Subject: Benchtop optical comparator for small machine shops

We supply inspection equipment to small machine shops and want a benchtop optical comparator of our own: a machine that throws an enlarged picture of a part on a screen, where it is measured. We expect to sell about 200 a year, at a middle price.

Our customers already own round overlay charts of 356 mm, drawn at ten times size, and the picture must match them to 0.1 %. They also own fixtures with dovetail feet. These need two parallel slots 38 mm apart, with 60 degree sides, 12.7 mm wide at the mouth and 6.35 mm deep.

Part and fixture weigh up to 15 kg. The part has to move at least 150 mm sideways and 90 mm up and down in the picture, and 65 mm to focus. Raising it should take no more than 30 N at the handle, and it must stay where it is left. Operators also want to cross quickly from one feature to the next. For edge work, leave at least 65 mm free between the edge in focus and the lens.

Lengths should read to 0.002 mm and angles to 2 minutes. Two operators should get the same reading, so we would like the machine to catch an edge by itself. Now and then they need to see the face of a part, not just its outline.

It stands in a lit room and runs from a 120 V, 60 Hz wall socket. Users change the lamps themselves and must not meet mains voltage when they do.

The space on the bench is 700 mm wide, 1500 mm deep and 1150 mm high, with the part moved to either end. Four people carry the machine in, so please stay under 120 kg.

**Design reasoning**

**What the brief fixes**

A 356 mm chart at ten times size shows 35.6 mm of the part. The lift carries 15 kg of work plus its own moving parts, which I estimate at 30 kg: 45 × 9.81 = 441 N. The chart has to match to 0.1 %, so the magnification must be adjustable after assembly. The picture must also keep its size when focus is slightly off.

**Which way the light runs**

A vertical beam would need a glass stage under a 15 kg load, and the dovetail fixtures would stand in the light. I run the beam horizontally, 342 mm above the bench, over a solid steel table with both slots cut in it. The lamp stands in front of the part and the lens behind it.

**Folding 1310 mm into a bench**

The lens has a focal length of 131 mm and a 13 mm stop in its rear focus, so the picture keeps its size out of focus. The screen must then lie 10 × 131 = 1310 mm behind the stop. The same lens scaled to 100 mm would shorten the path, but its free distance would drop from 76 to 58 mm, and the brief asks for 65.

Laid out straight, the machine would be about 1850 mm deep, with its screen at the far end. One mirror at the rear folds the beam back up to a screen that leans 26 degrees and faces the operator. A second mirror would make the picture left-handed. With one, it is true but turned half a turn, so charts are laid on the same way.

At the mirror the beam is about 175 mm wide, or 180 mm along the leaning glass. A 203 mm square mirror covers it. Its cell hangs on three sprung studs that move 6.5 mm either way. That changes the path by 2 × 6.5 × cos 13° = 12.7 mm, and 12.7 / 1310 is 1 % of magnification.

**One casting between lamp, part and lens**

If lamp, part and lens stood on separate covers, a hand on the housing would shift the reading. A cast upright with a window therefore carries all three: two guide posts for the part, the lens plate, and a gear case from which an arm reaches forward to the lamp house. The base is bolted on behind with the mirror and the electrics. The joints at the base, the lens plate and both ends of the arm have two dowels each, which meet one reamed hole and one slot, so the second dowel cannot fight the first.

**Raising the part by hand**

A rack and pinion would be quick, but 441 N would drive it down again unless it had a brake. An M16 × 2 screw would hold with much in hand, but it moves the part only 2 mm a turn, so the whole lift of 104 mm would take 52 turns. I use a Tr18 × 4 screw, which takes 26. Its thread rises 0.08 per unit of travel, against friction of about 0.16 on the flanks, or 0.1 when well greased, so it still holds by itself, with less in hand. Raising takes 441 N × 8 mm × 0.24 = 0.85 N m, or 22 N at the 38 mm crank. Mitre gears and a shaft through the arm bring the handwheel to the front.

The knee runs on two 20 mm posts in four slit ball bushes, whose centres are 155 mm apart in height. With the stage fully forward and the table centred, its middle is 192.5 mm in front of the posts. Taking the whole load there, each bush sees 441 × 192.5 / 155 / 2 = 274 N. A cone-point screw closes each bush onto its post and removes the play.

**Crossing the table quickly**

Table and saddle run on crossed rollers. At either end of the table's 165 mm travel the roller cage has moved half as far, so the table's middle is 41 mm from the cage's. The row of rollers reaches 52 mm each way, so a centred load never hangs outside it.

A fine M10 × 1 rod moves the table through a half nut. A lever turns an eccentric that draws the nut back about 1.4 mm, and the thread is only about 0.6 mm deep. While the lever is held, the table slides by hand.

**A screen that turns, and reads its angle**

The 394 mm glass is carried at its rim by flanged rollers. A knob with a rubber tyre turns it, and felt keeps the setting. A 16 mm wheel on the rim drives an encoder of 256 lines: 394 / 16 × 1024 counts is about 25,200 a turn, or 0.86 minutes each. Four spring clips hold the chart.

**Catching edges and lighting faces**

Behind the lens a thin glass turns a tenth of the light down to a sensor with a 0.025 mm pinhole. At 1.08 times enlargement that covers 0.023 mm of the part. A fibre reports the lamp's brightness, and the sensor switches on the ratio, so a fading lamp does not move the edge. For faces, two fibre ends on jointed arms light the part from beside the lens.

**Heat, mains and stray light**

Both lamps run on 24 V from one transformer in the lower cover. The outline lamp's cover comes off with one knob. The surface lamp sits in a closed hood and comes out through a hatch at the back. Each has its own fan, and no cooling air passes through the optical chamber. A visor shades the screen, and the housing and panels are black inside.

**Made 200 times a year**

Upright, base, arm, lamp house and lamp cover are sand cast in A356 aluminium, with 1 degree of draft outside, 2 in pockets, and about 3 mm of stock on machined faces. Knee and saddle are cast iron for stiffness. The table is C45 steel, ground and nickel plated. Lens plate and screen plate are milled from 6061 plate. Side and rear panels are laser-cut from 1.21 mm steel, and the side panels are bent.

The upper housing is 940 mm long, and an injection tool of that size would not pay at this volume. It is poured in polyurethane as two shells, bonded in a lap. Steel sleeves carry the front screws' load past the resin.

I buy the optics, glass scales, encoder, roller cages, ball bushes, gears, lamps, fans, transformer and connectors.

**Order of assembly**

The gear case is built on the bench and bolted to the upright. The knee goes into the window and the posts drop through it. Lens plate and base follow, then the stage, arm, lamp house and lens. Electrics, frame, mirror and the surface lamp's hood go in while everything is open. The housing comes down with the screen plate already in it, then the side panels, glass, rear panel and readout.

**Check against the brief**

- **Charts and fixtures:** met. The aperture is 356 mm, and the slots are 38 mm apart, 12.7 mm wide and 6.35 mm deep, with 60 degree sides.
- **Scale within 0.1 %:** adjustable by 1 % either way; to be tested. Whether the lens elements' tolerances stay within that has to be worked out first.
- **Travel:** met, with 165, 104 and 76 mm against 150, 90 and 65.
- **Free distance:** met at 76 mm with the fibre arms swung aside. In use their tips stand about 20 mm ahead of the lens.
- **Load and effort:** the table is laid out for 20 kg, and a ball bush takes 274 N of its static rating of 1370 N. The roller ways' load is still to be calculated. By calculation the Tr18 × 4 screw holds it where it is left, but with less in hand than a finer thread, so the hold under a 15 kg load is to be tested; if it creeps, the lift shaft needs a brake. The 22 N at the handle, against 30, is calculated, before losses in gears and bearings, and is to be tested.
- **Quick crossing:** met sideways, with one hand on the lever. Up and down the handwheel moves the part 4 mm a turn. At two turns a second, the 35.6 mm that the screen shows takes 9 turns or 4.5 s, and the whole 104 mm takes 13 s. Whether that is quick enough has to be tested, and so has the fine setting, which is coarser than with a 2 mm thread: 0.002 mm of lift is 0.15 mm at the wheel's rim.
- **Reading:** the scales resolve 0.001 mm and the angle 0.86 minutes, both met. Accuracy is missed in height with a heavy part far to the side, and otherwise to be tested: the lift scale sits 120 mm to the side of the beam, so any tilt of the knee shows, and the angle wheel works by friction. A tilt of 3.4 seconds already makes 0.002 mm. With 15 kg at either end of the table's travel, I estimate that the 20 mm posts bend enough to tilt the knee by 5 seconds if their ends are held rigidly and 12 if they are not, which makes 0.003 to 0.007 mm. The machine needs posts of 30 mm, which bend a fifth as much, or the scale nearer the beam. On the wheel's diameter 0.0015 mm makes 2 minutes a turn, so each machine must be calibrated.
- **Edge catching, faces, and contrast in a lit room:** provided for; to be tested, with two operators reading the same edges.
- **Supply and lamp changes:** met, at 120 V and about 480 W, with only 24 V within reach.
- **Space:** met. It takes 612 of 700 mm with the table at both ends, about 1340 of 1500 mm with the cables behind, and 1033 of 1150 mm in height.
- **Mass:** met at about 100 kg against 120, or 25 kg a person, on two bars through stirrups underneath.
- **Price:** not costed. Quotes for 200 a year and the buyer's target price are still needed.

Two more weak points stay open for the buyer to judge. The picture is upside down; an upright one would need a relay lens. A scale's cable must be unplugged before its side panel comes off.

design.py (build123d, millimetres) builds the pieces and their assembly, and ends with product, the parts list, where each made piece names the folder of its shop programs. Its other words: bodies: what moves as one, the first standing still; joins: how the copies of a body hold; joints: a tree, each at 0 in the pose drawn; stops: copies that meet at the end of a range; couples: gears, screws, belts and cables; followers: pushed along until they touch; springs: their two ends; order: each copy with the way it comes from, and how far; show: about six seconds of the product at work; carries: the load of its use; yearly: how many are made in a year; spec: the ratings, loads, sizes and flows of such a product; drives: what moves each axis; tools: tool points with their payload; harnesses: wires and cables with their ends, holds and runs, cut to length. Part 1 of 8:

FILE: design.py
"""Benchtop optical comparator: 14 inch screen, horizontal beam, three hand-driven axes, digital readout."""
import math
from functools import cache
from typing import NamedTuple

from build123d import *


UP = (0, 0, 1)
DOWN = (0, 0, -1)
FRONT = (0, -1, 0)
REAR = (0, 1, 0)
LEFT = (-1, 0, 0)
RIGHT = (1, 0, 0)
SIDES = (-1, 1)
ON_FLOOR, HANGING = (Align.CENTER, Align.CENTER, Align.MIN), (Align.CENTER, Align.CENTER, Align.MAX)
CUT = Mode.SUBTRACT


def sin(degrees):
    return math.sin(math.radians(degrees))


def cos(degrees):
    return math.cos(math.radians(degrees))


def tan(degrees):
    return math.tan(math.radians(degrees))


def sag(r, radius, conic=0):
    """How far a lens's face has fallen from its vertex at r from the axis."""
    return r * r / radius / (1 + math.sqrt(1 - (1 + conic) * (r / radius) ** 2))


class Element(NamedTuple):
    """Lens with a flat land round each face. radii: rear face first, convex if positive; conic: of the rear face."""
    d: float
    clear: float
    t: float
    radii: tuple
    conic: float = 0

    @property
    def land(self):
        return self.clear / 2 - 0.2

    @property
    def edge(self):
        return self.t - sag(self.land, self.radii[0], self.conic) - sag(self.land, self.radii[1])


def facing(way, x=0, y=0, z=0):
    """A place whose z axis points that way; its x axis runs to the right, or to the rear if z points left or right."""
    return Location(Plane((x, y, z), x_dir=REAR if way[0] else RIGHT, z_dir=way))


# ---------------------------------------------------------------- sizes
DATUM = Location()  # on the bench, midway along the lower cover's front: the origin of the large castings and covers
DRAFT, POCKET_DRAFT = 1, 2  # sand castings: degrees outside and inside
CAST_R, STOCK = 3, 3  # their fillets and machining stock
THIN, SHEET = 1.21, 1.52  # 18 and 16 gauge
STOUT, THICK = 1.9, 2.28  # 14 and 13 gauge
PLATE, BOARD_T, PANE_T = 12.7, 1.6, 1.5
RUN, END_PLAY = 0.04, 0.2  # running clearance, taken off the shaft
PRESS, PIN_PRESS = 0.04, 0.02  # a bush's oversize; a pin's hole is reamed under
PAD, PAD_R, FLAT = 1, 2, 0.5  # a machined pad above the cast skin, and the fillet at its foot; the depth of a set screw's flat
LARGE_CORNER, SMALL_CORNER = 8.5, 3.5  # inside corners left by end mills
DOWEL_D, DOWEL_L, DOWEL_HOLE_L = 6, 16, 11
DOWEL_SLOT = (8, DOWEL_D + RUN)  # along the line of a joint's two dowels, and across it
PITCH = {3: 0.5, 4: 0.7, 5: 0.8, 6: 1, 8: 1.25, 12: 1.75}
CLEARANCE = {3: 3.4, 4: 4.5, 5: 5.5, 6: 6.6, 8: 9}
COUNTERBORE = {3: 6.5, 4: 7.5, 5: 9.5, 6: 11, 8: 15}
CLINCH = {3: (4.2, 6.3, 1.5), 4: (5.4, 7.9, 2)}  # shank, body, height
NUTS, THIN_NUTS = {3: (5.5, 2.4), 4: (7, 3.2)}, {4: (7, 2), 12: (18, 6)}  # across, high
E_CLIPS = {3.2: (7, 0.6), 5: (11, 0.7), 9: (18.5, 1.1)}  # by groove: across, high
WIDE_WASHERS, LOCK_WASHER = {4: (4.3, 12, 1), 5: (5.3, 15, 1.2), 6: (6.6, 22, 2)}, (4.3, 8, 0.8)  # bore, across, high
WASHER_T, LOCK_WASHER_T = {d: size[2] for d, size in WIDE_WASHERS.items()}, LOCK_WASHER[2]
WASHERS, WAVE_WASHER, STIFF_NUT = {3: (3.2, 7, 0.5), 6: (6.4, 12, 1.6)}, (4.3, 9, 0.5), (10, 5.2, 7)  # the nut: across, hexagon, all

# wire, outside, active coils, free length
NUT_SPRING, MIRROR_SPRING, ARM_SPRING = (1, 8, 4, 13), (1.6, 15, 5, 34), (0.6, 5, 11, 23)
CAP = "ISO4762"
BUTTON = "ISO7380"
SET = "ISO4026"
CONE, CONE_TIP = "ISO4027", 1
BOLT = "ISO4017"
HEADS = {CAP: {3: (5.5, 3, 2.5), 4: (7, 4, 3), 5: (8.5, 5, 4), 6: (10, 6, 5), 8: (13, 8, 6)},  # across, high, key
         BUTTON: {3: (5.7, 1.65, 2), 4: (7.6, 2.2, 2.5), 5: (9.5, 2.75, 3), 6: (10.5, 3.3, 4)},
         SET: {3: (3, 0, 1.5), 4: (4, 0, 2), 5: (5, 0, 2.5), 8: (8, 0, 4)},
         CONE: {5: (5, 0, 2.5)}, BOLT: {8: (15.2, 5.3, 13)}}

# Upright
UPRIGHT_W = 310
UPRIGHT_FRONT = -20
UPRIGHT_BACK = 34
UPRIGHT_BOTTOM = 22
UPRIGHT_TOP = 408
WINDOW_W = 210
WINDOW_R = 7.5
SILL_Z = 45
LINTEL_Z = 376
UPRIGHT_R = 6
UPRIGHT_PARTING = 6
FOOT_D = 12
FOOT_HOLE_L = 42
FOOT_THREAD_Z = (14, 54)
FOOT_PAD_D, FOOT_PAD_H = 38, 9
RELIEF_Y, RELIEF_TOP = -6, 329  # the left jamb stands back for the focus screw
SHELF_W = 62
SHELF_R = 5
SHELF_FRONT = -45
SHELF_BOTTOM = 378
SHELF_TOP = 389
POST_D, POST_FIT, POST_L, POST_CHAMFER = 20, 0.01, 380, 1  # rod LM20
POST_X, POST_Y = 76, 2
LENS_PLATE_W, LENS_PLATE_Z, LENS_PLATE_SCREW_X = 240, (30, 402), 113
LENS_PLATE_BACK = UPRIGHT_BACK + PLATE

# Base and inner frame
BASE_W = 400
BASE_Y = (49, 732)
BASE_BOTTOM = 32
DECK_Z = 58
PAD_Z = 60
BASE_WALL = 6
BASE_RIM = 14
BASE_PARTING = DECK_Z - BASE_WALL
BASE_R = 6
BASE_RIB, RIB_STAGGER = 5, 25  # the middle bays' cross ribs are set in, so ribs meet in tees, which freeze with the walls
BASE_BOSS_D = 18
FOOT_BOSS_D = 30
LUG_X = (126, 158)
LUG_TOP = 140
LUG_T = 18
LUG_HEEL = 70
LUG_SEAT_R = 6.5
LUG_SCREW_X = 146
TOE_RIM = 2.5
LUG_WEB, LUG_WEB_TOP, LUG_WEB_END = 6.5, 112, 220
FEET = [(s * 140, y, z) for y, z in ((5, UPRIGHT_BOTTOM), (500, BASE_BOTTOM)) for s in SIDES]
ANGLE = 30
ANGLE_T = 4
ANGLE_X = 200
ANGLE_Y = (40, 730)
TUBE = 25
TUBE_T = 1.5
LEG_YS = (110, 560)
TIE_Z = 170
TUBE_VENT_AT, TUBE_VENT_D = facing(FRONT, z=30), 3  # lets the air out in welding
LEG_X = ANGLE_X - ANGLE_T - TUBE / 2
SHOE, SHOE_T, SHOE_PITCH = (30, 70), 6.35, 50
STIRRUP_GAP, STIRRUP_W, STIRRUP_FOOT, STIRRUP_PITCH = 22, 32, 18, 46  # for carrying bars of 20, pushed through from the side
CARRY_YS = (-50, 300)  # under the gear case and the base; the centre of mass lies midway
STIRRUPS = [facing(DOWN, s * 140, CARRY_YS[1], BASE_BOTTOM) for s in SIDES]

# Lower cover
COVER_W = 406
COVER_L = 740
COVER_TOP = 368
RETURN_W = 44
COVER_BOTTOM, ANGLE_TOP = BASE_BOTTOM - THIN, COVER_TOP - THIN
FRAME_RAILS = [Pos(s * ANGLE_X, sum(ANGLE_Y) / 2, ANGLE_TOP) * Rot(Z=90 - 90 * s) for s in SIDES]
PANEL_PIN_D, PANEL_PIN_L, PANEL_SLIDE = 4, 6, 5  # a side panel slides forward off the pins in its rail
PANEL_PINS = [Pos(s * 184, y, ANGLE_TOP) for s in SIDES for y in (130, 640)]
GROMMET_X, GROMMET_Z, GROMMET_HOLE = 181, 78, 19
SWITCH_X = 182
SWITCH_Z = 257
SWITCH_PITCH = 46
SWITCH_PLATE = (32, 144)
INLET_CUT, OUTLET_CUT = (27.2, 31.2), (32.5, 24.8)  # IEC 60320 C14 and C13
DSUB_CUT, DSUB_PITCH = (19.5, 11), 25  # D-sub 9
ROCKER_CUT = (19.2, 12.9)
ROCKER_BEZEL = (21, 15)
ROCKER_DEPTH = 11
ROCKER = (16, 10)
ROCKER_TILT = 8
ROCKER_PIN_D = 2
TAB_PITCH = 7
INLET_DEPTH = 20
OUTLET_DEPTH = 22
DSUB_DEPTH = 9
MAINS_FACE = 2.5
MAINS_PIN = (2, 4)
FUSE_HOLE, FUSE_DEPTH = 16, 42  # for fuse links 6.3 x 32
INLET_MOUTH = [(12.2, -3), (12.2, 8.5), (7.5, 13.3)]
INLET_PINS = [Pos(-7, 3), Pos(0, 7), Pos(7, 3)]
OUTLET_PINS = [Pos(-7, -2), Pos(0, 2), Pos(7, -2)]
DSUB_SHELL = [(7.5, -4), (8.8, 4)]
DSUB_MATED, DSUB_SHROUD = 6.35, 0.5  # from flange to flange; the wall of the plug's shell
JACK_POST = (5, 4.8, 5)  # across, high, stud
JACK_SCREW_TIP, JACK_SCREW_HEAD = 2.8, (6, 12, 0.8, 0.2)  # from the socket's flange; across, flutes, their cutter and depth
CABLE_PLUG_L, BEND_RELIEF_L = 44, 14
CORD_D = 6.5
CORD_Y = 5
SWITCH_AT = facing(FRONT, SWITCH_X, 0, SWITCH_Z)
REAR_AT = facing(REAR, 0, COVER_L - THIN, 0) * Rot(Z=180)  # x runs to the left, y up

# Upper housing
HOOD_W = 460
HOOD_TOP = 864
HOOD_BOTTOM = 370
HOOD_R = 70
CREASE_Y = 183
TAIL_Y = 820
TAIL_W = 448
TAIL_TOP = 700
TUCK_Z, TUCK_W, TUCK_R = 470, 430, 10  # the sides curve in from here to the lower cover
CHEEK_R = 20
TAIL_R = 12
THROAT_R = 12
LIP_R = (6, 3)
VISOR_Y, VISOR_BOTTOM, VISOR_LEAN = -120, 424, 7.5
LIP_W, CHIN_W, PLATE_PLAY = 17, 14, 0.5
NOTCH_W, NOTCH_TOP, NOTCH_R = 318, 410, 4
HOOD_WALL = 5
HOOD_FLOOR = 8
HOOD_LAP, HOOD_BOND = 10, 1  # the lap's length, and the gap all round it that epoxy paste fills
HOOD_MOUTH_W = 348
HOOD_SCREW_X = 184
LEDGE = 6
HOOD_MOUTH_L = COVER_L - 32
HOOD_PAD = (16, 24)  # stands on the frame's rail, in a notch of the side panel
HOOD_FRONT_PADS, HOOD_REAR_PADS = ([Pos(s * HOOD_SCREW_X, y, ANGLE_TOP) for s in SIDES for y in ys] for ys in ((60, 160), (480, 680)))
DUST_SEAL_W = 6
INSERT_D, INSERT_HEAD, GLUE_PLAY = 10, (18, 2), 0.2
INSERT_L = HOOD_BOTTOM + HOOD_FLOOR - ANGLE_TOP
DUST_SEALS = [Pos(s * (HOOD_SCREW_X + 2 * DUST_SEAL_W), COVER_L / 2, COVER_TOP) for s in SIDES]
ROOF_AT = facing((0, HOOD_TOP - TAIL_TOP, TAIL_Y - CREASE_Y), 0, TAIL_Y, TAIL_TOP)

# Screen: x across, y up the slope, z out of the glass's front
SCREEN_Y, SCREEN_Z, SCREEN_LEAN = 38, 645, 26
GLASS_D, GLASS_T, APERTURE_D = 394, 5, 356
SCREEN_PLATE, SCREEN_PLATE_R, FACE = (424, 452), 55, -7
BACK = FACE - PLATE
SCREEN_OUT, SCREEN_IN = ((0, s * cos(SCREEN_LEAN), -s * sin(SCREEN_LEAN)) for s in SIDES)
SCREEN_AT = facing(SCREEN_OUT, 0, SCREEN_Y, SCREEN_Z)
ROLLER_D = 16
ROLLER_FLANGE = 22
AXLE_D, AXLE_L = 6, 12
GLASS_PLAY = 0.4  # under the flanges: float glass is 0.2 over or under its thickness
TYRE_BORE, TYRE_W = 12, 3
TYRE_SQUEEZE = 0.2
KNOB_Z = 3
TOP_AT, LOWER_AT, ENCODER_AT = (SCREEN_AT * Rot(Z=a) * Pos((GLASS_D + ROLLER_D) / 2, 0) for a in (90, 240, 211))
DRIVE_AT = SCREEN_AT * Rot(Z=329) * Pos((GLASS_D + ROLLER_D) / 2 - TYRE_SQUEEZE, 0)
ROLLERS = [TOP_AT, LOWER_AT, ENCODER_AT, DRIVE_AT]
SCREEN_KNOB, SCREEN_KNOB_BORE_L, SCREEN_KNOB_AT = (48, 8, 15.875, 1.5, (8, 22)), 16, DRIVE_AT * Pos(Z=KNOB_Z)
SPINDLE_FLAT, SPINDLE_GROOVE = (5, 12), (5, (BACK - END_PLAY - 0.8, BACK - END_PLAY))  # DIN 6799 5
SPINDLE_BUSH_D = 10
ROLLER_WAY_D = 18
ROLLER_POST_D, ROLLER_WAY_SHIFT, ROLLER_SWING = 10, 2.8, 12.5  # the top roller lifts 6.7, which frees the glass
ENCODER_BODY = (24, 18)
ENCODER_THREAD = (9, 0.75)
AXLE_THREAD = 5
AXLE_THREAD_L = 6
AXLE_HOLE_L = 10
AXLE_HEAD = (10, 3)
ARM_REACH = 31
ARM_W = 12
ARM_T = 8
ARM_GAP = 0.1
ARM_SPRING_L = 17
SPRING_POCKET = 2
SPRING_POCKET_D = 5.5
SEAT_X = SPRING_POCKET - ARM_W / 2 - ARM_SPRING_L
SPRING_SEATS = [p * Pos(SEAT_X, 2 * ARM_REACH, BACK) for p in (TOP_AT, ENCODER_AT)]
ARM_SPRINGS = [p * facing(RIGHT, z=-ARM_T / 2) for p in SPRING_SEATS]
ARM_PIVOTS = [p * facing(DOWN, 0, ARM_REACH, BACK) for p in (TOP_AT, ENCODER_AT)]
INDEX_X = (193, 211)
INDEX_L = 52
INDEX_TOP = 7
INDEX_MARK = (10, 0.794, 0.3)
FELT, FELT_T = (3.5, 14), 1.5
HAIRLINE, HAIRLINE_DEPTH = 0.15, 0.05  # etched and filled
DASH, DASH_PITCH = 7, 10  # the shadow's edge is split in the gaps of a line
CLIP_R, CLIP_W, CLIP_T, CLIP_BEND_R = 184, 5, 0.76, 4
CLIP_SKEW = 20  # the toe lies on a chart of 356, the screw outside it
CLIP_BOW = [(0, 0), (10, 0), (30, 2), (54, -1.4), (60, 1.6)]  # its underside: screw, end of the foot, crown, toe, tip
CLIP_WASHER = (3.2, 9, 0.8)
CLIP_HOLE_D, CLIP_BUSH_FLANGE, CLIP_BUSH_PLAY = 6, (10, 1.2), 0.3  # in the glass; across, thick; the bush is thinner and shorter
CLIP_HOLES = [Rot(Z=a) * Pos(CLIP_R, 0) for a in range(45, 360, 90)]
CHART_CLIPS = [SCREEN_AT * p * Pos(Z=CLIP_WASHER[2]) * Rot(Z=180 - CLIP_SKEW if p.position.Y > 0 else CLIP_SKEW) for p in CLIP_HOLES]
BEZEL = (69, 46)
BEZEL_T = 2
BEZEL_CUT = (60, 36)
ANGLE_WINDOW = (52, 14)
ANGLE_WINDOW_Y = 9
BEZEL_AT = SCREEN_AT * Pos(135, -200, FACE)
ANGLE_BOARD_AT = BEZEL_AT * Pos(Z=-PLATE - BOARD_T)
ANGLE_LAMP, LIGHT_PIPE_D, LIGHT_PIPE_L = (-19, -6), 3, 13
ANGLE_KEYS, ANGLE_BOARD, ANGLE_BOARD_Y = [(-8, -9), (13, -9)], (76, 52), 10
STRUT_X, STRUT_Y, STRUT_SPAN = 198, (40, 190), (-50, 110)
STAY_W, STAY_SPAN, STAY_BOTTOM, STAY_SCREW_X = 80, (-203, -183), 381, 28

# Lens: z runs from the mount's face toward the work
BEAM_Z = 342
MOUNT_Y = -26
MOUNT_D = 66
MOUNT_L = 62
MOUNT_PLAY = 0.15
LENS_AT = facing(FRONT, 0, MOUNT_Y, BEAM_Z)
BARREL_D = 50
BARREL_NOSE = 38
COLLAR_D = 64
COLLAR_L = 10
BARREL_STEP = (0.5, 6)  # high, long; the table passes under it at the top of the lift
RING_D = 46
RING_PITCH = 0.75
RING_L = 6
RING_SEAT_L = 8
RING_SLOT = (2, 1)
BARREL_TAIL = -70
ELEMENT_D = 42
CLEAR_D = 38
SPACER_L = 22
SPACER_HEAD_L = 6
REAR_SPACER_L = 47
STOP_L, STOP_T, STOP_D = 5, 1, 13
# Two cemented achromats round a flint: f 131, telecentric at NA 0.05 by the stop in its rear focus. It throws work 76 before its nose
# 10 x on the screen, where an edge is 0.1 wide and colour and distortion move it less than 0.1
FRONT_ELEMENT = Element(45, 42, 13.5, (217, 49.7))
MID_ELEMENT = Element(ELEMENT_D, CLEAR_D, 3, (math.inf, -30))
REAR_ELEMENT = Element(ELEMENT_D, CLEAR_D, 10, (80.4, 660))
FRONT_ELEMENT_Z = BARREL_NOSE - RING_L - FRONT_ELEMENT.edge
MID_ELEMENT_Z = FRONT_ELEMENT_Z - SPACER_L - MID_ELEMENT.edge
REAR_ELEMENT_Z = MID_ELEMENT_Z - REAR_SPACER_L - REAR_ELEMENT.edge
BAYONET_Z = -8
BAYONET_TURN = 30
PIN_D = 3
PLUNGER_D = 5
PLUNGER_L = 8
BAYONET_GROOVE = BARREL_D + 7, (BAYONET_Z - 2.5, BAYONET_Z + PIN_D / 2 + 0.1)
BAYONET_PINS = [LENS_AT * facing((s, 0, 0), s * (BARREL_D / 2 - 3), 0, BAYONET_Z) for s in SIDES]
BAYONET_STOP_X, BAYONET_STOP_L, BAYONET_STOP_HOLE_L = 27.3, 12, 14
BAYONET_STOPS = [Pos(BAYONET_STOP_X, -PIN_D), Rot(Z=180 + BAYONET_TURN) * Pos(BAYONET_STOP_X, 1.5 * PIN_D)]  # locked, and past the entry
PLUNGER_Z, PLUNGER_GAP, BALL_D, BALL_OUT = -18, 0.1, 3, 0.7
PLUNGER_AT = LENS_AT * facing(RIGHT, BARREL_D / 2 + PLUNGER_GAP + PLUNGER_L, 0, PLUNGER_Z)
DIMPLE_D, DIMPLE_PILOT, DIMPLE_LEAD = 3, (1.5, 2.5), 0.2  # the ball bears on its flank and draws the lens to collar and stop
DIMPLES = [Rot(Z=a) * facing(RIGHT, (BARREL_D - RUN) / 2, DIMPLE_LEAD, PLUNGER_Z + DIMPLE_LEAD) for a in (0, 180)]
LENS_PLATE_AT = facing(FRONT, 0, LENS_PLATE_BACK, BEAM_Z)
SPLITTER_W = 60
SPLITTER_Y = 34
SPLITTER_BORE = 44
SPLITTER_FOOT_T = 10
SENSOR_D = 12
SENSOR_PITCH = 1
SENSOR_L = 45
SENSOR_REACH = 8
SPLITTER_AT = Pos(0, LENS_PLATE_BACK, BEAM_Z)
# The relay throws the middle of the field 1.08 x on the sensor, whose pinhole spans 0.023 of the work
RELAY = Element(12.7, 11, 4.5, (91.6, 198))
RELAY_SEAT_D, RELAY_SEAT_L = 13, 4.5
SENSOR_SPIGOT, SENSOR_AIM = (18.5, 6), 0.75  # across, long; the cup's play round it
SENSOR_FLANGE, SENSOR_NECK = (40, 9), (21, 21)  # of the cup: across, end
SENSOR_TUBE = (16, 10, 131)  # across, bore, long
SENSOR_CUP_AT = SPLITTER_AT * facing(DOWN, 0, SPLITTER_Y, -SPLITTER_W / 2)
SENSOR_TUBE_AT = SENSOR_CUP_AT * Pos(Z=SENSOR_FLANGE[1])
SENSOR_AT = SENSOR_TUBE_AT * Pos(Z=SENSOR_TUBE[2])
SENSOR_PORTS = [SENSOR_AT * Pos(s * 2.5, 0, SENSOR_L - SENSOR_REACH) for s in SIDES]  # reference fibre, cable

# Mirror, where the screen's normal meets the beam
MIRROR_W = 203
MIRROR_GAP = 18  # the nuts set it 6.5 either way, which is 1 % of magnification
MIRROR_POCKET, MIRROR_POCKET_D, MIRROR_STUD_L, MIRROR_STUD_TIP = 4, 16, 50, 12
MIRROR_SPRING_L = MIRROR_GAP + MIRROR_POCKET
MIRROR_PAD_D, MIRROR_PAD_T, MIRROR_PADS = 25, 1.5, [(0, 82), (-62, -41), (62, -41)]  # soft, so that the cell cannot bend the glass
MIRROR_PLAY, MIRROR_CLIP_W, MIRROR_CLIP_LIP = 0.5, 16, 6
CELL_HALF = MIRROR_W / 2 + MIRROR_PLAY
MIRROR_CLIPS = [Pos(0, CELL_HALF), *[Pos(s * 45, -CELL_HALF) * Rot(Z=180) for s in SIDES]]
STAND_T = 4.76
STAND_W = 170
STAND_TOP = 40
GUSSET_X = 45
MIRROR_LEAN = SCREEN_LEAN / 2
MIRROR_Y = SCREEN_Y + (SCREEN_Z - BEAM_Z) / tan(SCREEN_LEAN)
MIRROR_OUT = (0, -cos(MIRROR_LEAN), sin(MIRROR_LEAN))
MIRROR_AT = facing(MIRROR_OUT, 0, MIRROR_Y, BEAM_Z)
CELL_AT = MIRROR_AT * Pos(Z=-2 * PLATE - MIRROR_PAD_T)
STAND_AT = CELL_AT * Pos(Z=-MIRROR_GAP - STAND_T)
STAND_DROP = (STAND_AT.position.Z - PAD_Z - STAND_T) / cos(MIRROR_LEAN)
STAND_HEEL = STAND_AT.position.Y - STAND_DROP * sin(MIRROR_LEAN)
GUSSETS = [facing(RIGHT, s * GUSSET_X - STAND_T / 2, STAND_HEEL, PAD_Z + STAND_T) for s in SIDES]
STAND_FOOT, STAND_SCREW_PITCH, STAND_FOOT_AT = (150, 110), (128, 88), Pos(0, 660, PAD_Z)
ADJUSTERS, CAP_HOLE = [(0, 20), (-70, -80), (70, -80)], 25.4
LOCK_SIDES, LOCK_OFFSET, LOCK_L = (1, 1, -1), 13, 30  # a screw beside each stud pushes on the cell and locks the setting
ADJUSTER_SEATS = [STAND_AT * facing(DOWN, *a) for a in ADJUSTERS]
CELL_HOLES = [(80, [Pos(0, -40)]), (40, [Pos(s * 30, 52) for s in SIDES])]

# Knee and lift
LIFT_RANGE, LIFT_D, LIFT_LEAD = (-64, 40), 18, 4
KNEE_W = 156
KNEE_FRONT = -245
KNEE_TOP = 196
KNEE_WALL = 10
KNEE_UNDER, SHOULDER_H, KNEE_SEAT_L = KNEE_TOP - KNEE_WALL, 7, 168
EAR_W = 45
EAR_Y = (-24, 26)
EAR_R = 5
EAR_TOP = 314
EAR_BOTTOM = SILL_Z - LIFT_RANGE[0]
BRIDGE_FRONT = -27
BRIDGE_BACK = -10
BRIDGE_TOP = 262
STEP_X = 36
STEP_TOP = 278
KNEE_RIB_X = 68
KNEE_RIB_Y = -34
CHEEK_EDGE = [(KNEE_FRONT - 2.5, 161), (-133, 115), (KNEE_RIB_Y, EAR_BOTTOM + 1.5), (EAR_Y[0] - CAST_R, EAR_BOTTOM - STOCK)]
CHEEK_PAD_Y = (-136, -36)
RAIL_KEY_Y, RAIL_KEY_D, CHEEK_RIB = -140, 5, (4, 28)  # each screw of the adjustable focus rail can be run over this hole
BALL_BUSH_D, BALL_BUSH_L = 32, 42  # bush seat LM20
CIRCLIP_T, CIRCLIP_GROOVE, CIRCLIP_DEPTH = 1.2, (33.7, 1.3), 4  # DIN 472 32
BUSH_SPACER, BUSH_SPACER_L = (31.75, 3), EAR_TOP - EAR_BOTTOM - 2 * (CIRCLIP_DEPTH + BALL_BUSH_L)
BALL_BUSHES = [facing(inward, s * POST_X, POST_Y, z) * Pos(Z=CIRCLIP_DEPTH) for inward, z in ((UP, EAR_BOTTOM), (DOWN, EAR_TOP))
               for s in SIDES]
# A cone point wedges each slit bush against its bore, a quarter turn from the slit, until its balls bear on the post without play
BUSH_ZS = (EAR_BOTTOM + CIRCLIP_DEPTH + BALL_BUSH_L / 2, EAR_TOP - CIRCLIP_DEPTH - BALL_BUSH_L / 2)
BUSH_SHELL_D, BUSH_SLIT = BALL_BUSH_D - RUN / 2, 1.5
BUSH_SCREW_X, BUSH_SCREW_L = 13, 12  # from the post's axis
BUSH_SCREW_Y = POST_Y + BUSH_SCREW_X - BUSH_SHELL_D / 2 / sin(45) - CONE_TIP / 2 - BUSH_SCREW_L
NUT_W, NUT_H, NUT_DEPTH = 52, 30, 26
LIFT_NUT_AT = Pos(0, POST_Y, KNEE_UNDER)
LIFT_TOP = KNEE_UNDER + NUT_H + LIFT_RANGE[1]
SHAFT_Z = 93
SHAFT_D = 12
SHAFT_WAY_D = 14
BUSH_D = 16
BUSH_FLANGE = 2
BUSH_SEAT_D = 24
BUSH_BOSS_L = 18
MODULE, TEETH = 1.5, 20
GEAR_BORE, GEAR_L, GEAR_MOUNT = 10, 16.5, 28
THRUST_D, THRUST_H = 24, 9  # thrust bearing 51100
LIFT_AT = Pos(0, POST_Y, SHAFT_Z - GEAR_MOUNT) * Rot(Z=180 / TEETH)
PINION_AT = facing(REAR, 0, POST_Y - GEAR_MOUNT, SHAFT_Z) * Rot(Z=180)
BEAM_ARM_W = 100
BEAM_ARM_Z = (28, 120)
BEAM_ARM_NOSE = 133
BEAM_ARM_R = 4
CASE_FRONT = -80
CASE_ROOM = (52, 51)
CASE_FLOOR = 60
CASE_CEILING = CASE_FLOOR + CASE_ROOM[1]
CASE_STIRRUP = facing(DOWN, 0, CARRY_YS[0], BEAM_ARM_Z[0])
CASE_WALL_Y = POST_Y - GEAR_MOUNT - BUSH_FLANGE
NUT_WAY_Z = (130, 216)  # in the lens plate: the lift nut's screws, also with the knee resting on the sill
DRIVE_COVER_W, DRIVE_COVER_Z = 60, (56, 232)
WIRE_WAY, WIRE_WAY_D, CASE_WIRE_WAY_D = (35, 74), 9, 12
LIFT_NECK, GEAR_FLAT = BEAM_ARM_Z[1] + 0.5 - SHAFT_Z + GEAR_MOUNT, (1.5, 8.5)  # from the backs of the gears
# A clip DIN 6799 9 and a shim picked for the play hold the lift screw down under the neck bush's flange
LIFT_SHIM, LIFT_PLAY, LIFT_CLIP = (SHAFT_D, 18, 1), 0.05, 9
LIFT_SHIM_Z = CASE_CEILING - BUSH_FLANGE - LIFT_PLAY - LIFT_SHIM[2] - SHAFT_Z + GEAR_MOUNT
LIFT_CLIP_Z = LIFT_SHIM_Z - E_CLIPS[LIFT_CLIP][1]
LIFT_GROOVE = (LIFT_CLIP, (LIFT_CLIP_Z, LIFT_CLIP_Z + 1.15))

# Arm and lamp house; the lamp house's y runs from its seam
BEAM_ARM_WALL = 6
BEAM_ARM_END = 14
BEAM_ARM_SEAT = (80, 110)
ARM_SCREW_X = 24
ARM_SCREW_ZS = (46, 98)
SEAM_Y = -360
SEAM_Z = 137
SEAM_W = 2
HOUSE_FRONT = -49
HOUSE_BACK = 62
HOUSE_W = 108
HOUSE_TOP_W = 86
HOUSE_BOTTOM = 26
HOUSE_TOP = 400
HOUSE_EAVES = 393
HOUSE_NAPE = 368
HOUSE_AT, BEAM_ARM_FRONT = Pos(0, SEAM_Y, 0), SEAM_Y + HOUSE_BACK + PAD
VENT_W, VENT_PITCH, VENT_Z = 6, 18.5, (349, 386)
COVER_KNOB = (33, 16, 3.969, 0.7, (5, 16))  # across, flutes, their cutter and depth, the head's ends
COVER_KNOB_HUB_D = 16
COVER_KNOB_Z = 251
BAFFLE_SCREW_X = 39
BAFFLE_SCREW_Z = 217
HOUSE_WALL = 5
HOUSE_PAD_Y = 44
CARRIER_Z = (180, 301)
CARRIER_W = 64
HOLDER_H = 16
FILAMENT_H = 25
CARRIER_TOP_W = 40
CARRIER_TAPER_Z = (200, 286)
CARRIER_PAD_W = 24
CARRIER_PAD_Z = (200, 292)
COVER_GAP = 0.5
BAFFLE_W = 66
BAFFLE_FOOT_W = 85
BAFFLE_KNEE = 48
BAFFLE_L = 165
BAFFLE_BEND = 7
BAFFLE_AT = HOUSE_AT * Pos(0, HOUSE_FRONT + HOUSE_WALL, BAFFLE_SCREW_Z)
COVER_THREAD = 6
POST_STUD_L = 10
KNOB_STUD_L = 16
STUD_CHAMFER = 0.7
COVER_POST_L = 85
COVER_POST_AF = 10
COVER_POST_HOLE_L = 16
STUD_RELIEF = (4.6, (-2, 0))
CONDENSER = Element(58, 54, 19.5, (28, math.inf), -0.6)  # f 54; the filament in its focus lights the whole field evenly
SLEEVE_D, SLEEVE_RING_D = 64, 60
SLEEVE_LIP = 15
SLEEVE_BOSS_Y = 38
SLEEVE_BOSS_H = 74
FILTER_D = CONDENSER.d - 0.3
FILTER_GAP = 6
FILTER_T = 3
FILTER_SPRING_L = 1
SLEEVE_L = SLEEVE_LIP + CONDENSER.edge + FILTER_GAP + FILTER_T + FILTER_SPRING_L + RING_L
CONDENSER_AT = HOUSE_AT * facing(FRONT, 0, HOUSE_BACK, BEAM_Z)
FAN_T, SMALL_FAN, LARGE_FAN = 25, (60, 50), (80, 71.5)  # across, hole pitch
CAPSULE_PITCH, CAPSULE_PIN_D, HOLDER_FOOT_T = 6.35, 1, 4  # lamp base G6.35
AIR_PLATE_W, AIR_PLATE_Y, AIR_PLATE_NOTCH, AIR_WAY_D = 89, (-42.5, 52.5), 12, 56
GRILLE, GUARD_T = (4.5, 7), 1.6  # slots and their pitch; the fan's finger guard
AIR_SEAL_T, AIR_SEAL_LIP = 1.5, 0.3
AIR_PLATE_Z = CARRIER_Z[0] - AIR_SEAL_T
HOUSE_FAN_AT = HOUSE_AT * facing(DOWN, 0, 2, AIR_PLATE_Z - THIN)
LEADS_WAY, LEADS_WAY_D, FIBRE_WAY, FIBRE_WAY_D = (38.5, 46.5), 5, (38.5, 0), 6  # through air seal and plate
HOUSE_CUT_OUT_Z, CUT_OUT_WAY = 232, 22  # the cut-out sits on the casting, in a slot of the carrier
HOUSE_CUT_OUT_AT = HOUSE_AT * facing(FRONT, 0, HOUSE_PAD_Y, HOUSE_CUT_OUT_Z)
# A fibre looks up at the filament and gives the edge sensor the lamp's brightness
REFERENCE_AT, REFERENCE_HEAD_Z, REFERENCE_D = HOUSE_AT * Pos(0, 16, CARRIER_Z[1]), (-12, 3), 2.2

# Lift handwheel
WHEEL_D = 98
WHEEL_H = 34
WHEEL_RIM = (10, 15)
WHEEL_RIM_R = (5, 3)
CRANK_R = 38
CRANK_BOSS_D = 18
WHEEL_DISH, WHEEL_BAR, WHEEL_BAR_H = 27, (12, 52), 2.5
LIFT_HANDLE, TABLE_HANDLE = (16, 53, 6, 12), (8, 28, 4, 7)  # across, long, thread and its length
WHEEL_HUB = (28, 14)
WHEEL_BORE_L = 20
WHEEL_FLAT = (3, 13)
WHEEL_TURN = 236
SHAFT_BUSHES = [PINION_AT * facing(DOWN, z=-BUSH_FLANGE), HOUSE_AT * facing(REAR, 0, HOUSE_FRONT - PAD, SHAFT_Z)]
WHEEL_SEAT_AT = HOUSE_AT * facing(FRONT, 0, HOUSE_FRONT - PAD - BUSH_FLANGE - END_PLAY, SHAFT_Z)
WHEEL_AT = WHEEL_SEAT_AT * Rot(Z=WHEEL_TURN)

# Stage: measured from the middle of the table's top
TABLE_L = 381
TABLE_W = 127
TABLE_H = 50
TABLE_T = 28
TABLE_Y = -152.5
TABLE_Z = 276
STAGE_AT = Pos(0, TABLE_Y, TABLE_Z)
TABLE_RANGE = (-82.5, 82.5)
FOCUS_RANGE = (-38, 38)  # the rear slot is sharp at -25.5, the front one at 12.5
FEED_D = 10
FEED_LEAD = 1
JOURNAL_D = 8
SLOT_YS = (0, 38)
SLOT_W = 12.7
SLOT_H = 6.35
SLOT_ANGLE = 60
RAIL = 12
RAIL_GAP = 0.5
VEE_Z = 6.25
RAIL_SCREW_Y = 7.5
RAIL_GRIP = 7.5
ROLL_D = 4
ROLL_PITCH = 7
RAIL_BACK = RAIL_GAP + RAIL
VEE_ROOT = ROLL_D / 2 / sin(45)
VEE_RELIEF = (1, 3.1)
RAIL_END_HOLE_L = 13
LONG_RAIL, MID_RAIL, SHORT_RAIL = (TABLE_L, 6, 68, 5), (200, 4, 50, 4), (104, 3, 32, 4)  # length, screws, pitch, end thread
TABLE_ROLLERS, FOCUS_ROLLERS, FOCUS_CAGE_Y = 16, 9, sum(FOCUS_RANGE) / 4
WAY_YS, WAY_X, KNEE_RAIL_Y = (-25, 29), 62.5, -138  # roller lines
SADDLE_W = 180
SADDLE_Y = (-44.5, TABLE_W / 2)
SADDLE_TOP = -52
TONGUE_UNDER = -50
SADDLE_UNDER, SADDLE_BOTTOM = KNEE_TOP + 2 * VEE_Z - TABLE_Z, KNEE_TOP + 1 - TABLE_Z
TONGUE_TOP = -TABLE_T - 2 * VEE_Z
TONGUE_L = TABLE_L - 2 * TABLE_RANGE[1]
TONGUE_RIB_H = 9
TABLE_RIB = (7, 10)
TABLE_RAILS = [STAGE_AT * Pos(0, y, -TABLE_T) * Rot(Z=a) * Rot(Y=180) for y, a in zip(WAY_YS, (180, 0))]
SADDLE_RAILS = [STAGE_AT * Pos(0, y, TONGUE_TOP) * Rot(Z=a) for y, a in zip(WAY_YS, (0, 180))]
FOCUS_RAILS = [STAGE_AT * Pos(s * WAY_X, sum(SADDLE_Y) / 2, SADDLE_UNDER) * Rot(Z=-90 * s) * Rot(Y=180) for s in SIDES]
KNEE_RAILS = [Pos(s * WAY_X, KNEE_RAIL_Y, KNEE_TOP) * Rot(Z=90 * s) for s in SIDES]
ROD_Y = -78.5
ROD_Z = -39
ROD_LEFT = -205
ROD_BLOCK_X = 164
ROD_BLOCK_L = 27
ROD_BLOCK_RIM = 14
ROD_BLOCK_TOP = 26
ROD_BLOCK_AT = STAGE_AT * Pos(ROD_BLOCK_X, ROD_Y, ROD_Z)
ROD_AT, ROD_FLAT, ROD_THREAD_END = ROD_BLOCK_AT * facing(RIGHT), (ROD_BLOCK_L + 4, ROD_BLOCK_L + 12), -130
ROD_BEARING_D, ROD_BEARING_W = 16, 5  # bearing 688
JOURNAL_FIT = 0.004  # k5; the outer rings stand still and slide into a seat H7
ROD_SPACER_AT, SPACER_GROOVE, SPACER_RELIEF_D = ROD_AT * Pos(Z=ROD_BLOCK_L / 2), (14, 4.1), 14
SMALL_WHEEL_D = 54
SMALL_WHEEL_H = 23
SMALL_WHEEL_HUB = (22, 14)
SMALL_WHEEL_BORE_L = 17
SMALL_CRANK_R = 19
SMALL_WHEEL_AT = ROD_AT * Pos(Z=ROD_BLOCK_L)
RELEASE_AT = STAGE_AT * Pos(-68, ROD_Y, ROD_Z)
RELEASE_W = 38
RELEASE_Y = (-35, 11.5)
RELEASE_TOP = 19
RELEASE_REBATE = (6, 10)  # passes the lamp house at the front end of the focus travel
CAM_Y = -15
LEVER_L = 26
LEVER_HUB_D = 17
LEVER_TIP_D = 10
LEVER_T = 6
LEVER_SWING = 75
LEVER_STOP_X = 11
LEVER_TAPER = math.degrees(math.asin((LEVER_HUB_D - LEVER_TIP_D) / 2 / LEVER_L))
CAM_D = 7
CAM_THROW = 1.5
HALF_NUT_D = 16
HALF_NUT_L = 23
NUT_SPRING_L = 9.5
PLUG_D = 18
PLUG_L = 5
CAM_JOURNAL_D, CAM_TAIL_D, CAM_LOBE = CAM_D + 2 * CAM_THROW, 4, (-24.5, -10.5)
CAM_GROOVE = (3.2, (-RELEASE_W - 0.7, -RELEASE_W))  # DIN 6799 3.2
ROD_WAY_D = FEED_D + 0.2
NUT_LIFT = 1.4
NUT_TAIL = 10
NUT_SPRING_SEAT_D = 8.5
PLUG_PITCH = 1.5
# Wire, coil radius, coils, pitch; it turns the lever back with 67 N mm at rest and 179 at full swing
LEVER_SPRING, LEVER_SPRING_PRELOAD = (1.1, 6.5, 4.25, 1.2), 45
LEVER_SPRING_BEND, LEVER_SPRING_LEG, LEVER_SPRING_HOLE = 1.3, 3, (1.5, 4)
LEVER_SPRING_ROOM = (15.5, 7.5)
LEVER_SPRING_LEGS = [(-LEVER_SPRING_BEND, -LEVER_SPRING[1]), (LEVER_SPRING[1], LEVER_SPRING_BEND)]  # in the block, in the lever
CAM_AT = RELEASE_AT * facing(LEFT, -RELEASE_W / 2, CAM_Y, 0) * Rot(Z=180)  # x runs to the front, y up
LEVER_AT, NUT_SPRING_Z = CAM_AT * Pos(Z=END_PLAY), -RELEASE_Y[0] - PLUG_L - NUT_SPRING_L
LEVER_STOPS = [CAM_AT * Rot(Z=end - s * LEVER_TAPER) * Pos(LEVER_STOP_X, s * (LEVER_HUB_D + PIN_D) / 2)
               for s, end in zip(SIDES, (0, LEVER_SWING))]
FOCUS_X = -107
FOCUS_Y = -272
FOCUS_Z = 202
FOCUS_HEAD_L = 46
FOCUS_BRACKET_L = 105
FOCUS_NUT_L = 26
FOCUS_BUSH_D = 12
FOCUS_AT = Pos(FOCUS_X, FOCUS_Y, FOCUS_Z)
FOCUS_ARM_T = 8
FOCUS_HEAD_SIDE = -14
FOCUS_HEAD_BOTTOM = -16
FOCUS_ARM_BOTTOM = -4
FOCUS_CHAMFER = 2
FOCUS_GROOVE_Y, FOCUS_GROOVE_H = (26, 32), 3
FOCUS_NUT_X = (-10, 13)
FOCUS_NUT_TOP = 10
FOCUS_NUT_ARM_Z = (-16, -8)
FOCUS_NUT_FOOT_T = 12
FOCUS_NUT_BOTTOM = -34
FOCUS_NUT_AT = FOCUS_AT * Pos(0, FOCUS_BRACKET_L + FOCUS_RANGE[1], 0)
FOCUS_SCREW_AT = FOCUS_AT * facing(FRONT)
FOCUS_SCREW_L = FOCUS_BRACKET_L + FOCUS_NUT_L + FOCUS_RANGE[1] - FOCUS_RANGE[0]
FOCUS_FLAT, FOCUS_COLLAR, FOCUS_THREAD_END = (3.5, 10.5), (14, 4), 10 - FOCUS_BRACKET_L
FOCUS_KNOB = (50, 12, 9.525, 1.5, (8, 25.5))
FOCUS_KNOB_HUB_D = 24
FOCUS_KNOB_BORE_L = 19
FOCUS_WASHER = (8.4, 16, 0.5)
FOCUS_KNOB_AT = FOCUS_SCREW_AT * Pos(Z=BUSH_FLANGE + FOCUS_WASHER[2])
X_SCALE = (290, 18, 20)
X_SCALE_Y = -54
X_SCALE_FOOT = 8
X_HEAD = (64, 16)
X_BRACKET = (76, 74)
X_TROUGH_Y = (-38, -28)
X_TROUGH_H = 5
X_SCALE_AT = STAGE_AT * Pos(0, X_SCALE_Y, -TABLE_T)
X_HEAD_AT = STAGE_AT * Pos(0, X_SCALE_Y, SADDLE_UNDER)
X_BRACKET_T = 9.5
Y_SCALE, Y_SCALE_AT, SCALE_CAP_L = (29, 318, 14), facing(FRONT, 120, UPRIGHT_FRONT, 225), 16
Y_BRACKET_AT, Y_BRACKET, Y_BRACKET_T = Pos(KNEE_W / 2, CHEEK_PAD_Y[1], 170), (40, 44), 6
Y_HEAD, Y_HEAD_AT = (13, 11, 50), Y_BRACKET_AT * Pos(20, 0, 12)

# Fibre arms
LINK_L = 40
LINK_W = 10
LINK_T = 3.04
SHOULDER_X = 18
SHOULDER_Y = -34
SHOULDER_TURN = 82
ELBOW_TURN = 98
THUMB_HEAD = (17, 48, 0.8, 0.25, (4.5, 12.5))
THUMB_COLLAR_D = 9
THUMB_THREAD = 4
THUMB_THREAD_L = 9
PIVOT_STUD_Z, PIVOT_FLAT_Z, KEYED_WASHER = (-7, 11), 2.5, (4.2, 10, 0.91)  # from the underside of the link that it carries
SHOULDER_SWING, ELBOW_SWING = (-75, 15), (-20, 115)
WAND_D = 11
WAND_L = 66
WAND_HOLE_L = 11
WAND_NECK = (9, (-6, -3))
FERRULE_D = 6
FERRULE_DROP = 58
FIBRE_HOLE = (46, 360)
FIBRE_HOLE_D = 12
FERRULE_L, FERRULE_TAIL, COMMON_L = 18, 12, 30
SHOULDERS = [Pos(s * SHOULDER_X, SHOULDER_Y, SHELF_TOP) * Rot(Z=s * SHOULDER_TURN - 90) for s in SIDES]
ELBOWS = [p * Pos(LINK_L, 0, -LINK_T) * Rot(Z=-s * ELBOW_TURN) for p, s in zip(SHOULDERS, SIDES)]
WRISTS = [p * Pos(LINK_L, 0) for p in ELBOWS]
PIVOTS = SHOULDERS + [p * Pos(Z=LINK_T) for p in ELBOWS] + WRISTS
FERRULES = [p * facing(RIGHT, 0, 0, -FERRULE_DROP) for p in WRISTS]

# Surface illuminator and power set
LIGHT_X = -138
LIGHT_H = 75
LIGHT_BOX = (84, 112, 125)
LIGHT_Y = BASE_Y[1] - LIGHT_BOX[1]
LIGHT_FOOT = 18
LIGHT_LIP = 12
LIGHT_PLAY, LIGHT_FLOOR_GAP = 0.2, 0.8  # the fibre block hangs in the hood, clear of the base
COMMON_D = 10
KEY_WAY_D = 5
REFLECTOR_D, REFLECTOR_L, REFLECTOR_RIM, REFLECTOR_FOCUS = 50, 38, 3, 31.7  # lamp MR16, type ELC
REFLECTOR_PITCH, REFLECTOR_PIN_D, SOCKET_D, SOCKET_T = 5.3, 1.5, 20, 12  # lamp base GX5.3
RIM_Y, RIM_SEAT_L, LAMP_BOSS_H = PLATE + REFLECTOR_FOCUS, 1.6, 58
RIM_GAP = 24  # the wall of the lamp's seat is open at each clip
HOT_MIRROR, HOT_MIRROR_Y, HOT_MIRROR_SEAT = (31.7, 3.3), 20, (32, 8)  # circlip DIN 472 32
HOT_MIRROR_CLIP_Y = HOT_MIRROR_Y + HOT_MIRROR[1] + LIGHT_PLAY
LIGHT_BORES, CHIMNEY_Y, CHIMNEY_D = (28, 44), 26, 25  # before and behind the hot mirror; the air rises past both of its faces

LAMP_CLIP_W, LAMP_CLIP_T, LAMP_CLIP_BEND_R, LAMP_CLIP_SCREW_Y = 12, 0.61, 3.2, 18
LAMP_CLIP_BOW = [(PLATE + 0.1, 0), (46.8, 0), (52, -2.6), (60, 2)]  # its inner face: heel, end of the leaf, catch, tip
LIGHT_AT = Pos(LIGHT_X, LIGHT_Y, PAD_Z)
LIGHT_AXIS_AT = LIGHT_AT * facing(REAR, z=LIGHT_H)
REFLECTOR_AT = LIGHT_AT * facing(FRONT, 0, RIM_Y + REFLECTOR_L, LIGHT_H)
LAMP_CLIPS = [LIGHT_AT * Pos(s * REFLECTOR_D / 2, 0, LIGHT_H) * Rot(Y=90 * s) for s in SIDES]
KEY_WAY_AT = facing(LEFT, -COMMON_D / 2, PLATE / 2, LIGHT_H)
REAR_FAN_AT, AIR_INLET = LIGHT_AT * facing(DOWN, 0, 54, FAN_T), (76, 6, 8)  # the inlet in the base: across, slots, their pitch
CUT_OUT_AT, CUT_OUT = LIGHT_AT * Pos(12, 72, LIGHT_BOX[2]), (16, 14, 6)  # across, high, stud
HATCH_AT, HATCH, HATCH_WAY = facing(REAR, LIGHT_X, COVER_L, 123), (94, 112), (76, 83)
LIGHT_SEAL_AT, LIGHT_SEAL, LIGHT_SEAL_T = facing(FRONT, LIGHT_X, COVER_L - THIN, 120), (88, 140), 9.5
TRANSFORMER_AT, TRANSFORMER_D, TRANSFORMER_H = Pos(60, 380, PAD_Z), 140, 62
TERMINALS_AT = Pos(135, 650, PAD_Z)
TERMINALS = 11
TERMINAL_PITCH = 11
LIMITER, LIMITER_EYE = (22, 5, 30), (3.2, 7, 1)  # across, thick, its middle's height; the eyes of its leads
LIMITER_AT = TERMINALS_AT * Pos(0, (1 - TERMINALS / 2) * TERMINAL_PITCH, 8)  # between ways 1 and 2
LIMITER_EYES = [Pos(-s * TERMINAL_PITCH / 2, s * TERMINAL_PITCH / 2) for s in SIDES]
EARTH_AT = Pos(172, 708, PAD_Z)
EARTH_PITCH = 14
EARTHS = [EARTH_AT * Pos(s * EARTH_PITCH / 2, 0) for s in SIDES]  # the supply's earth has a screw of its own
COVER_EARTHS = [Pos(s * 165, 345, DECK_Z) for s in SIDES]  # the side panels'
SIDE_TABS = [facing((-s, 0, 0), s * (COVER_W / 2 - THIN), 300, 130) for s in SIDES]
STRIP_L = (TERMINALS + 2) * TERMINAL_PITCH

# Cable ways
X_CABLE_Z = -56.5
SIGNAL_D = 4.5
THIN_CABLE_D = 3
GUIDE_D = 10
CLIP_WALL = 1.2
CLIP_REACH = 7
CABLE_GRIP_AT, CABLE_GRIP_D = STAGE_AT * facing(LEFT, -SADDLE_W / 2, X_SCALE_Y, X_CABLE_Z), 6
CABLE_SLOT_W, GROMMET_SLIT = 4.6, 0.2
SIGNAL_CLIPS = [Pos(s * 184, y, DECK_Z) * Rot(Z=90 * s) for s in SIDES for y in (240, 320, 400)]
# Each read head's plug pair lies behind its grommet and can be drawn out through the panel's hole; z runs inward
SCALE_PLUGS = [Pos(s * (GROMMET_X - 12), 60, GROMMET_Z) * Rot(Z=15 * s) * facing(REAR) for s in SIDES]
GUIDE_CLIP = Pos(-90, 400, DECK_Z) * Rot(Z=110)
LAMP_LEADS_AT, LAMP_LEADS_HOLE, LAMP_LEADS_D = LIGHT_AT * facing(RIGHT, LIGHT_BOX[0] / 2, 98, 42), 10, 5.3
TIE_MOUNT, TIE_MOUNT_H, LOOM_X = 19, 4.5, 120
ARM_WALL_AT = Pos(BEAM_ARM_W / 2 - BEAM_ARM_WALL, 0, BEAM_ARM_Z[0]) * Rot(Y=-POCKET_DRAFT) * facing(LEFT)
TIE_MOUNTS, TIE_CARRIERS = zip(  # x runs along the wires
    *[(facing(LEFT, ANGLE_X - ANGLE_T, y, ANGLE_TOP - 19), "Frame rail-2") for y in (250, 410)],
    *[(Pos(x, y, DECK_Z) * Rot(Z=a), "Base-1") for x, y, a in ((60, 570, 0), (-40, 570, 0), (-35, 400, 90), (10, 240, 105), (35, 100, 90))],
    (HOUSE_AT * facing(FRONT, WIRE_WAY[0], HOUSE_BACK - 1.6 * HOUSE_WALL, 145) * Rot(Z=90), "Lamp house-1"),
    *[(facing(LEFT, LEG_X - TUBE / 2, y, z), f"Frame leg-{n}") for n, y, z in zip((3, 4), LEG_YS, (270, 230))],
    *[(Pos(x, LEG_YS[n - 1], TIE_Z + TUBE / 2) * Rot(Z=90), f"Frame tie-{n}") for n, x in ((2, 135), (2, 105), (1, 105))],
    *[(SCREEN_AT * facing(DOWN, x, -210, BACK), "Screen plate-1") for x in (-60, 55)],
    *[(facing(REAR, 92, LENS_PLATE_BACK, z) * Rot(Z=90), "Lens plate-1") for z in (375, 260)],
    *[(Pos(145, y, DECK_Z) * Rot(Z=90), "Base-1") for y in (270, 410)],
    *[(p * Rot(Z=90), "Mirror housing-1")
      for p in [facing(REAR, LOOM_X, TAIL_Y, z) for z in (430, 610)] + [ROOF_AT * Pos(LOOM_X, -y) for y in (90, 260, 430)]],
    *[(ARM_WALL_AT * Pos(y, BEAM_ARM_Z[0] - WIRE_WAY[1]), "Arm-1") for y in (-145, -235)],
    (STAND_FOOT_AT * Pos(-STAND_SCREW_PITCH[0] / 2, 0, STAND_T) * Rot(Z=90), "Stand foot-1"),
    (Pos(70, 520, DECK_Z) * Rot(Z=90), "Base-1"))

# Readout: measured from the middle of its underside
READOUT_W = 352
READOUT_D = 298
READOUT_H = 157
READOUT_R = 6
READOUT_FOOT = 12
PANEL_RECESS = 6
READOUT_AT = Pos(0, 25, HOOD_TOP + READOUT_FOOT)
PANEL_Y = READOUT_D / 2 - PANEL_RECESS
PANEL_AT = READOUT_AT * facing(FRONT, 0, -PANEL_Y, 0)
AXIS_WINDOW = (102, 17)
AXIS_WINDOWS = [(-85, 129), (-85, 99)]
TEXT_WINDOW = (150, 17)
TEXT_WINDOW_AT = (-85, 41)
KEY_W = 12
KEY_H = 16
KEY_PITCH = 19
KEY_X = 8
KEY_Z = 63
STUD_L = 12
KEY_HOLE, WINDOW_CORNER = (KEY_W + 0.6,) * 2, 1.6
KEYS = ([(-148, z) for _, z in AXIS_WINDOWS] + [(KEY_X + i * KEY_PITCH, 37) for i in range(7)]
        + [(KEY_X + i * KEY_PITCH, KEY_Z + k * KEY_PITCH) for i in (0, 1, 4, 5, 6) for k in range(5)])
DISPLAY_BOARD_Z = 87
STANDOFF_L = 10
RIBBON_X = -40
LOUVRE = (3, 60)
LOUVRE_PITCH = 8
DISPLAY_BOARD, MAIN_BOARD, MAIN_BOARD_XY = (328, 128), (160, 100), (-50, 20)
DISPLAY_BOARD_AT = PANEL_AT * Pos(0, DISPLAY_BOARD_Z, -SHEET - STUD_L - BOARD_T)
MAIN_BOARD_AT, SUPPLY_AT = READOUT_AT * Pos(*MAIN_BOARD_XY, STANDOFF_L), READOUT_AT * Pos(110, 30, SHEET)
READOUT_EARTH_AT = READOUT_AT * Pos(152, 60, SHEET)
SUPPLY = (51, 79, 28)
SUPPLY_PITCH = 7.62
SUPPLY_TERMINAL_Z = 18
READOUT_FEET = [READOUT_AT * Pos(s * 120, k * 95) for s in SIDES for k in SIDES]

# Panel fittings
ROCKERS = [SWITCH_AT * Pos(0, k * SWITCH_PITCH, SHEET) * Rot(Z=90) for k in (1, 0, -1)] + [READOUT_AT * facing(REAR, 140, PANEL_Y, 100)]
INLETS = [facing(REAR, 150, COVER_L, 110), READOUT_AT * facing(REAR, 140, PANEL_Y, 55)]
OUTLET_AT, EARTH_TAB_AT = facing(REAR, 150, COVER_L, 160), SWITCH_AT * facing(DOWN, y=SWITCH_PITCH / 2)
FUSES = [facing(REAR, 95, COVER_L, z) for z in (145, 110)]
REAR_TAB_AT = facing(FRONT, 95, COVER_L - THIN, 180)
DSUBS = ([facing(FRONT, 125, COVER_L - THIN, z) for z in (220, 255, 290)]
         + [READOUT_AT * facing(FRONT, x, PANEL_Y - SHEET, 55) for x in (-10, 35, 80)])
JACK_POSTS = [p * facing(DOWN, s * DSUB_PITCH / 2, 0, -t) for p, t in zip(DSUBS, [THIN] * 3 + [SHEET] * 3) for s in SIDES]
CAPS = [facing(REAR, p.X, COVER_L, p.Z - (COVER_L - p.Y) * tan(MIRROR_LEAN))
        for p in ((STAND_AT * Pos(x + s * LOCK_OFFSET / 3, y)).position for (x, y), s in zip(ADJUSTERS, LOCK_SIDES))]


# ---------------------------------------------------------------- screws
class Screws(NamedTuple):
    """Like screws of one joint. grip: from under the head to the thread; seats: under each head, z toward the key."""
    standard: str
    d: int
    length: int
    grip: float
    seats: list
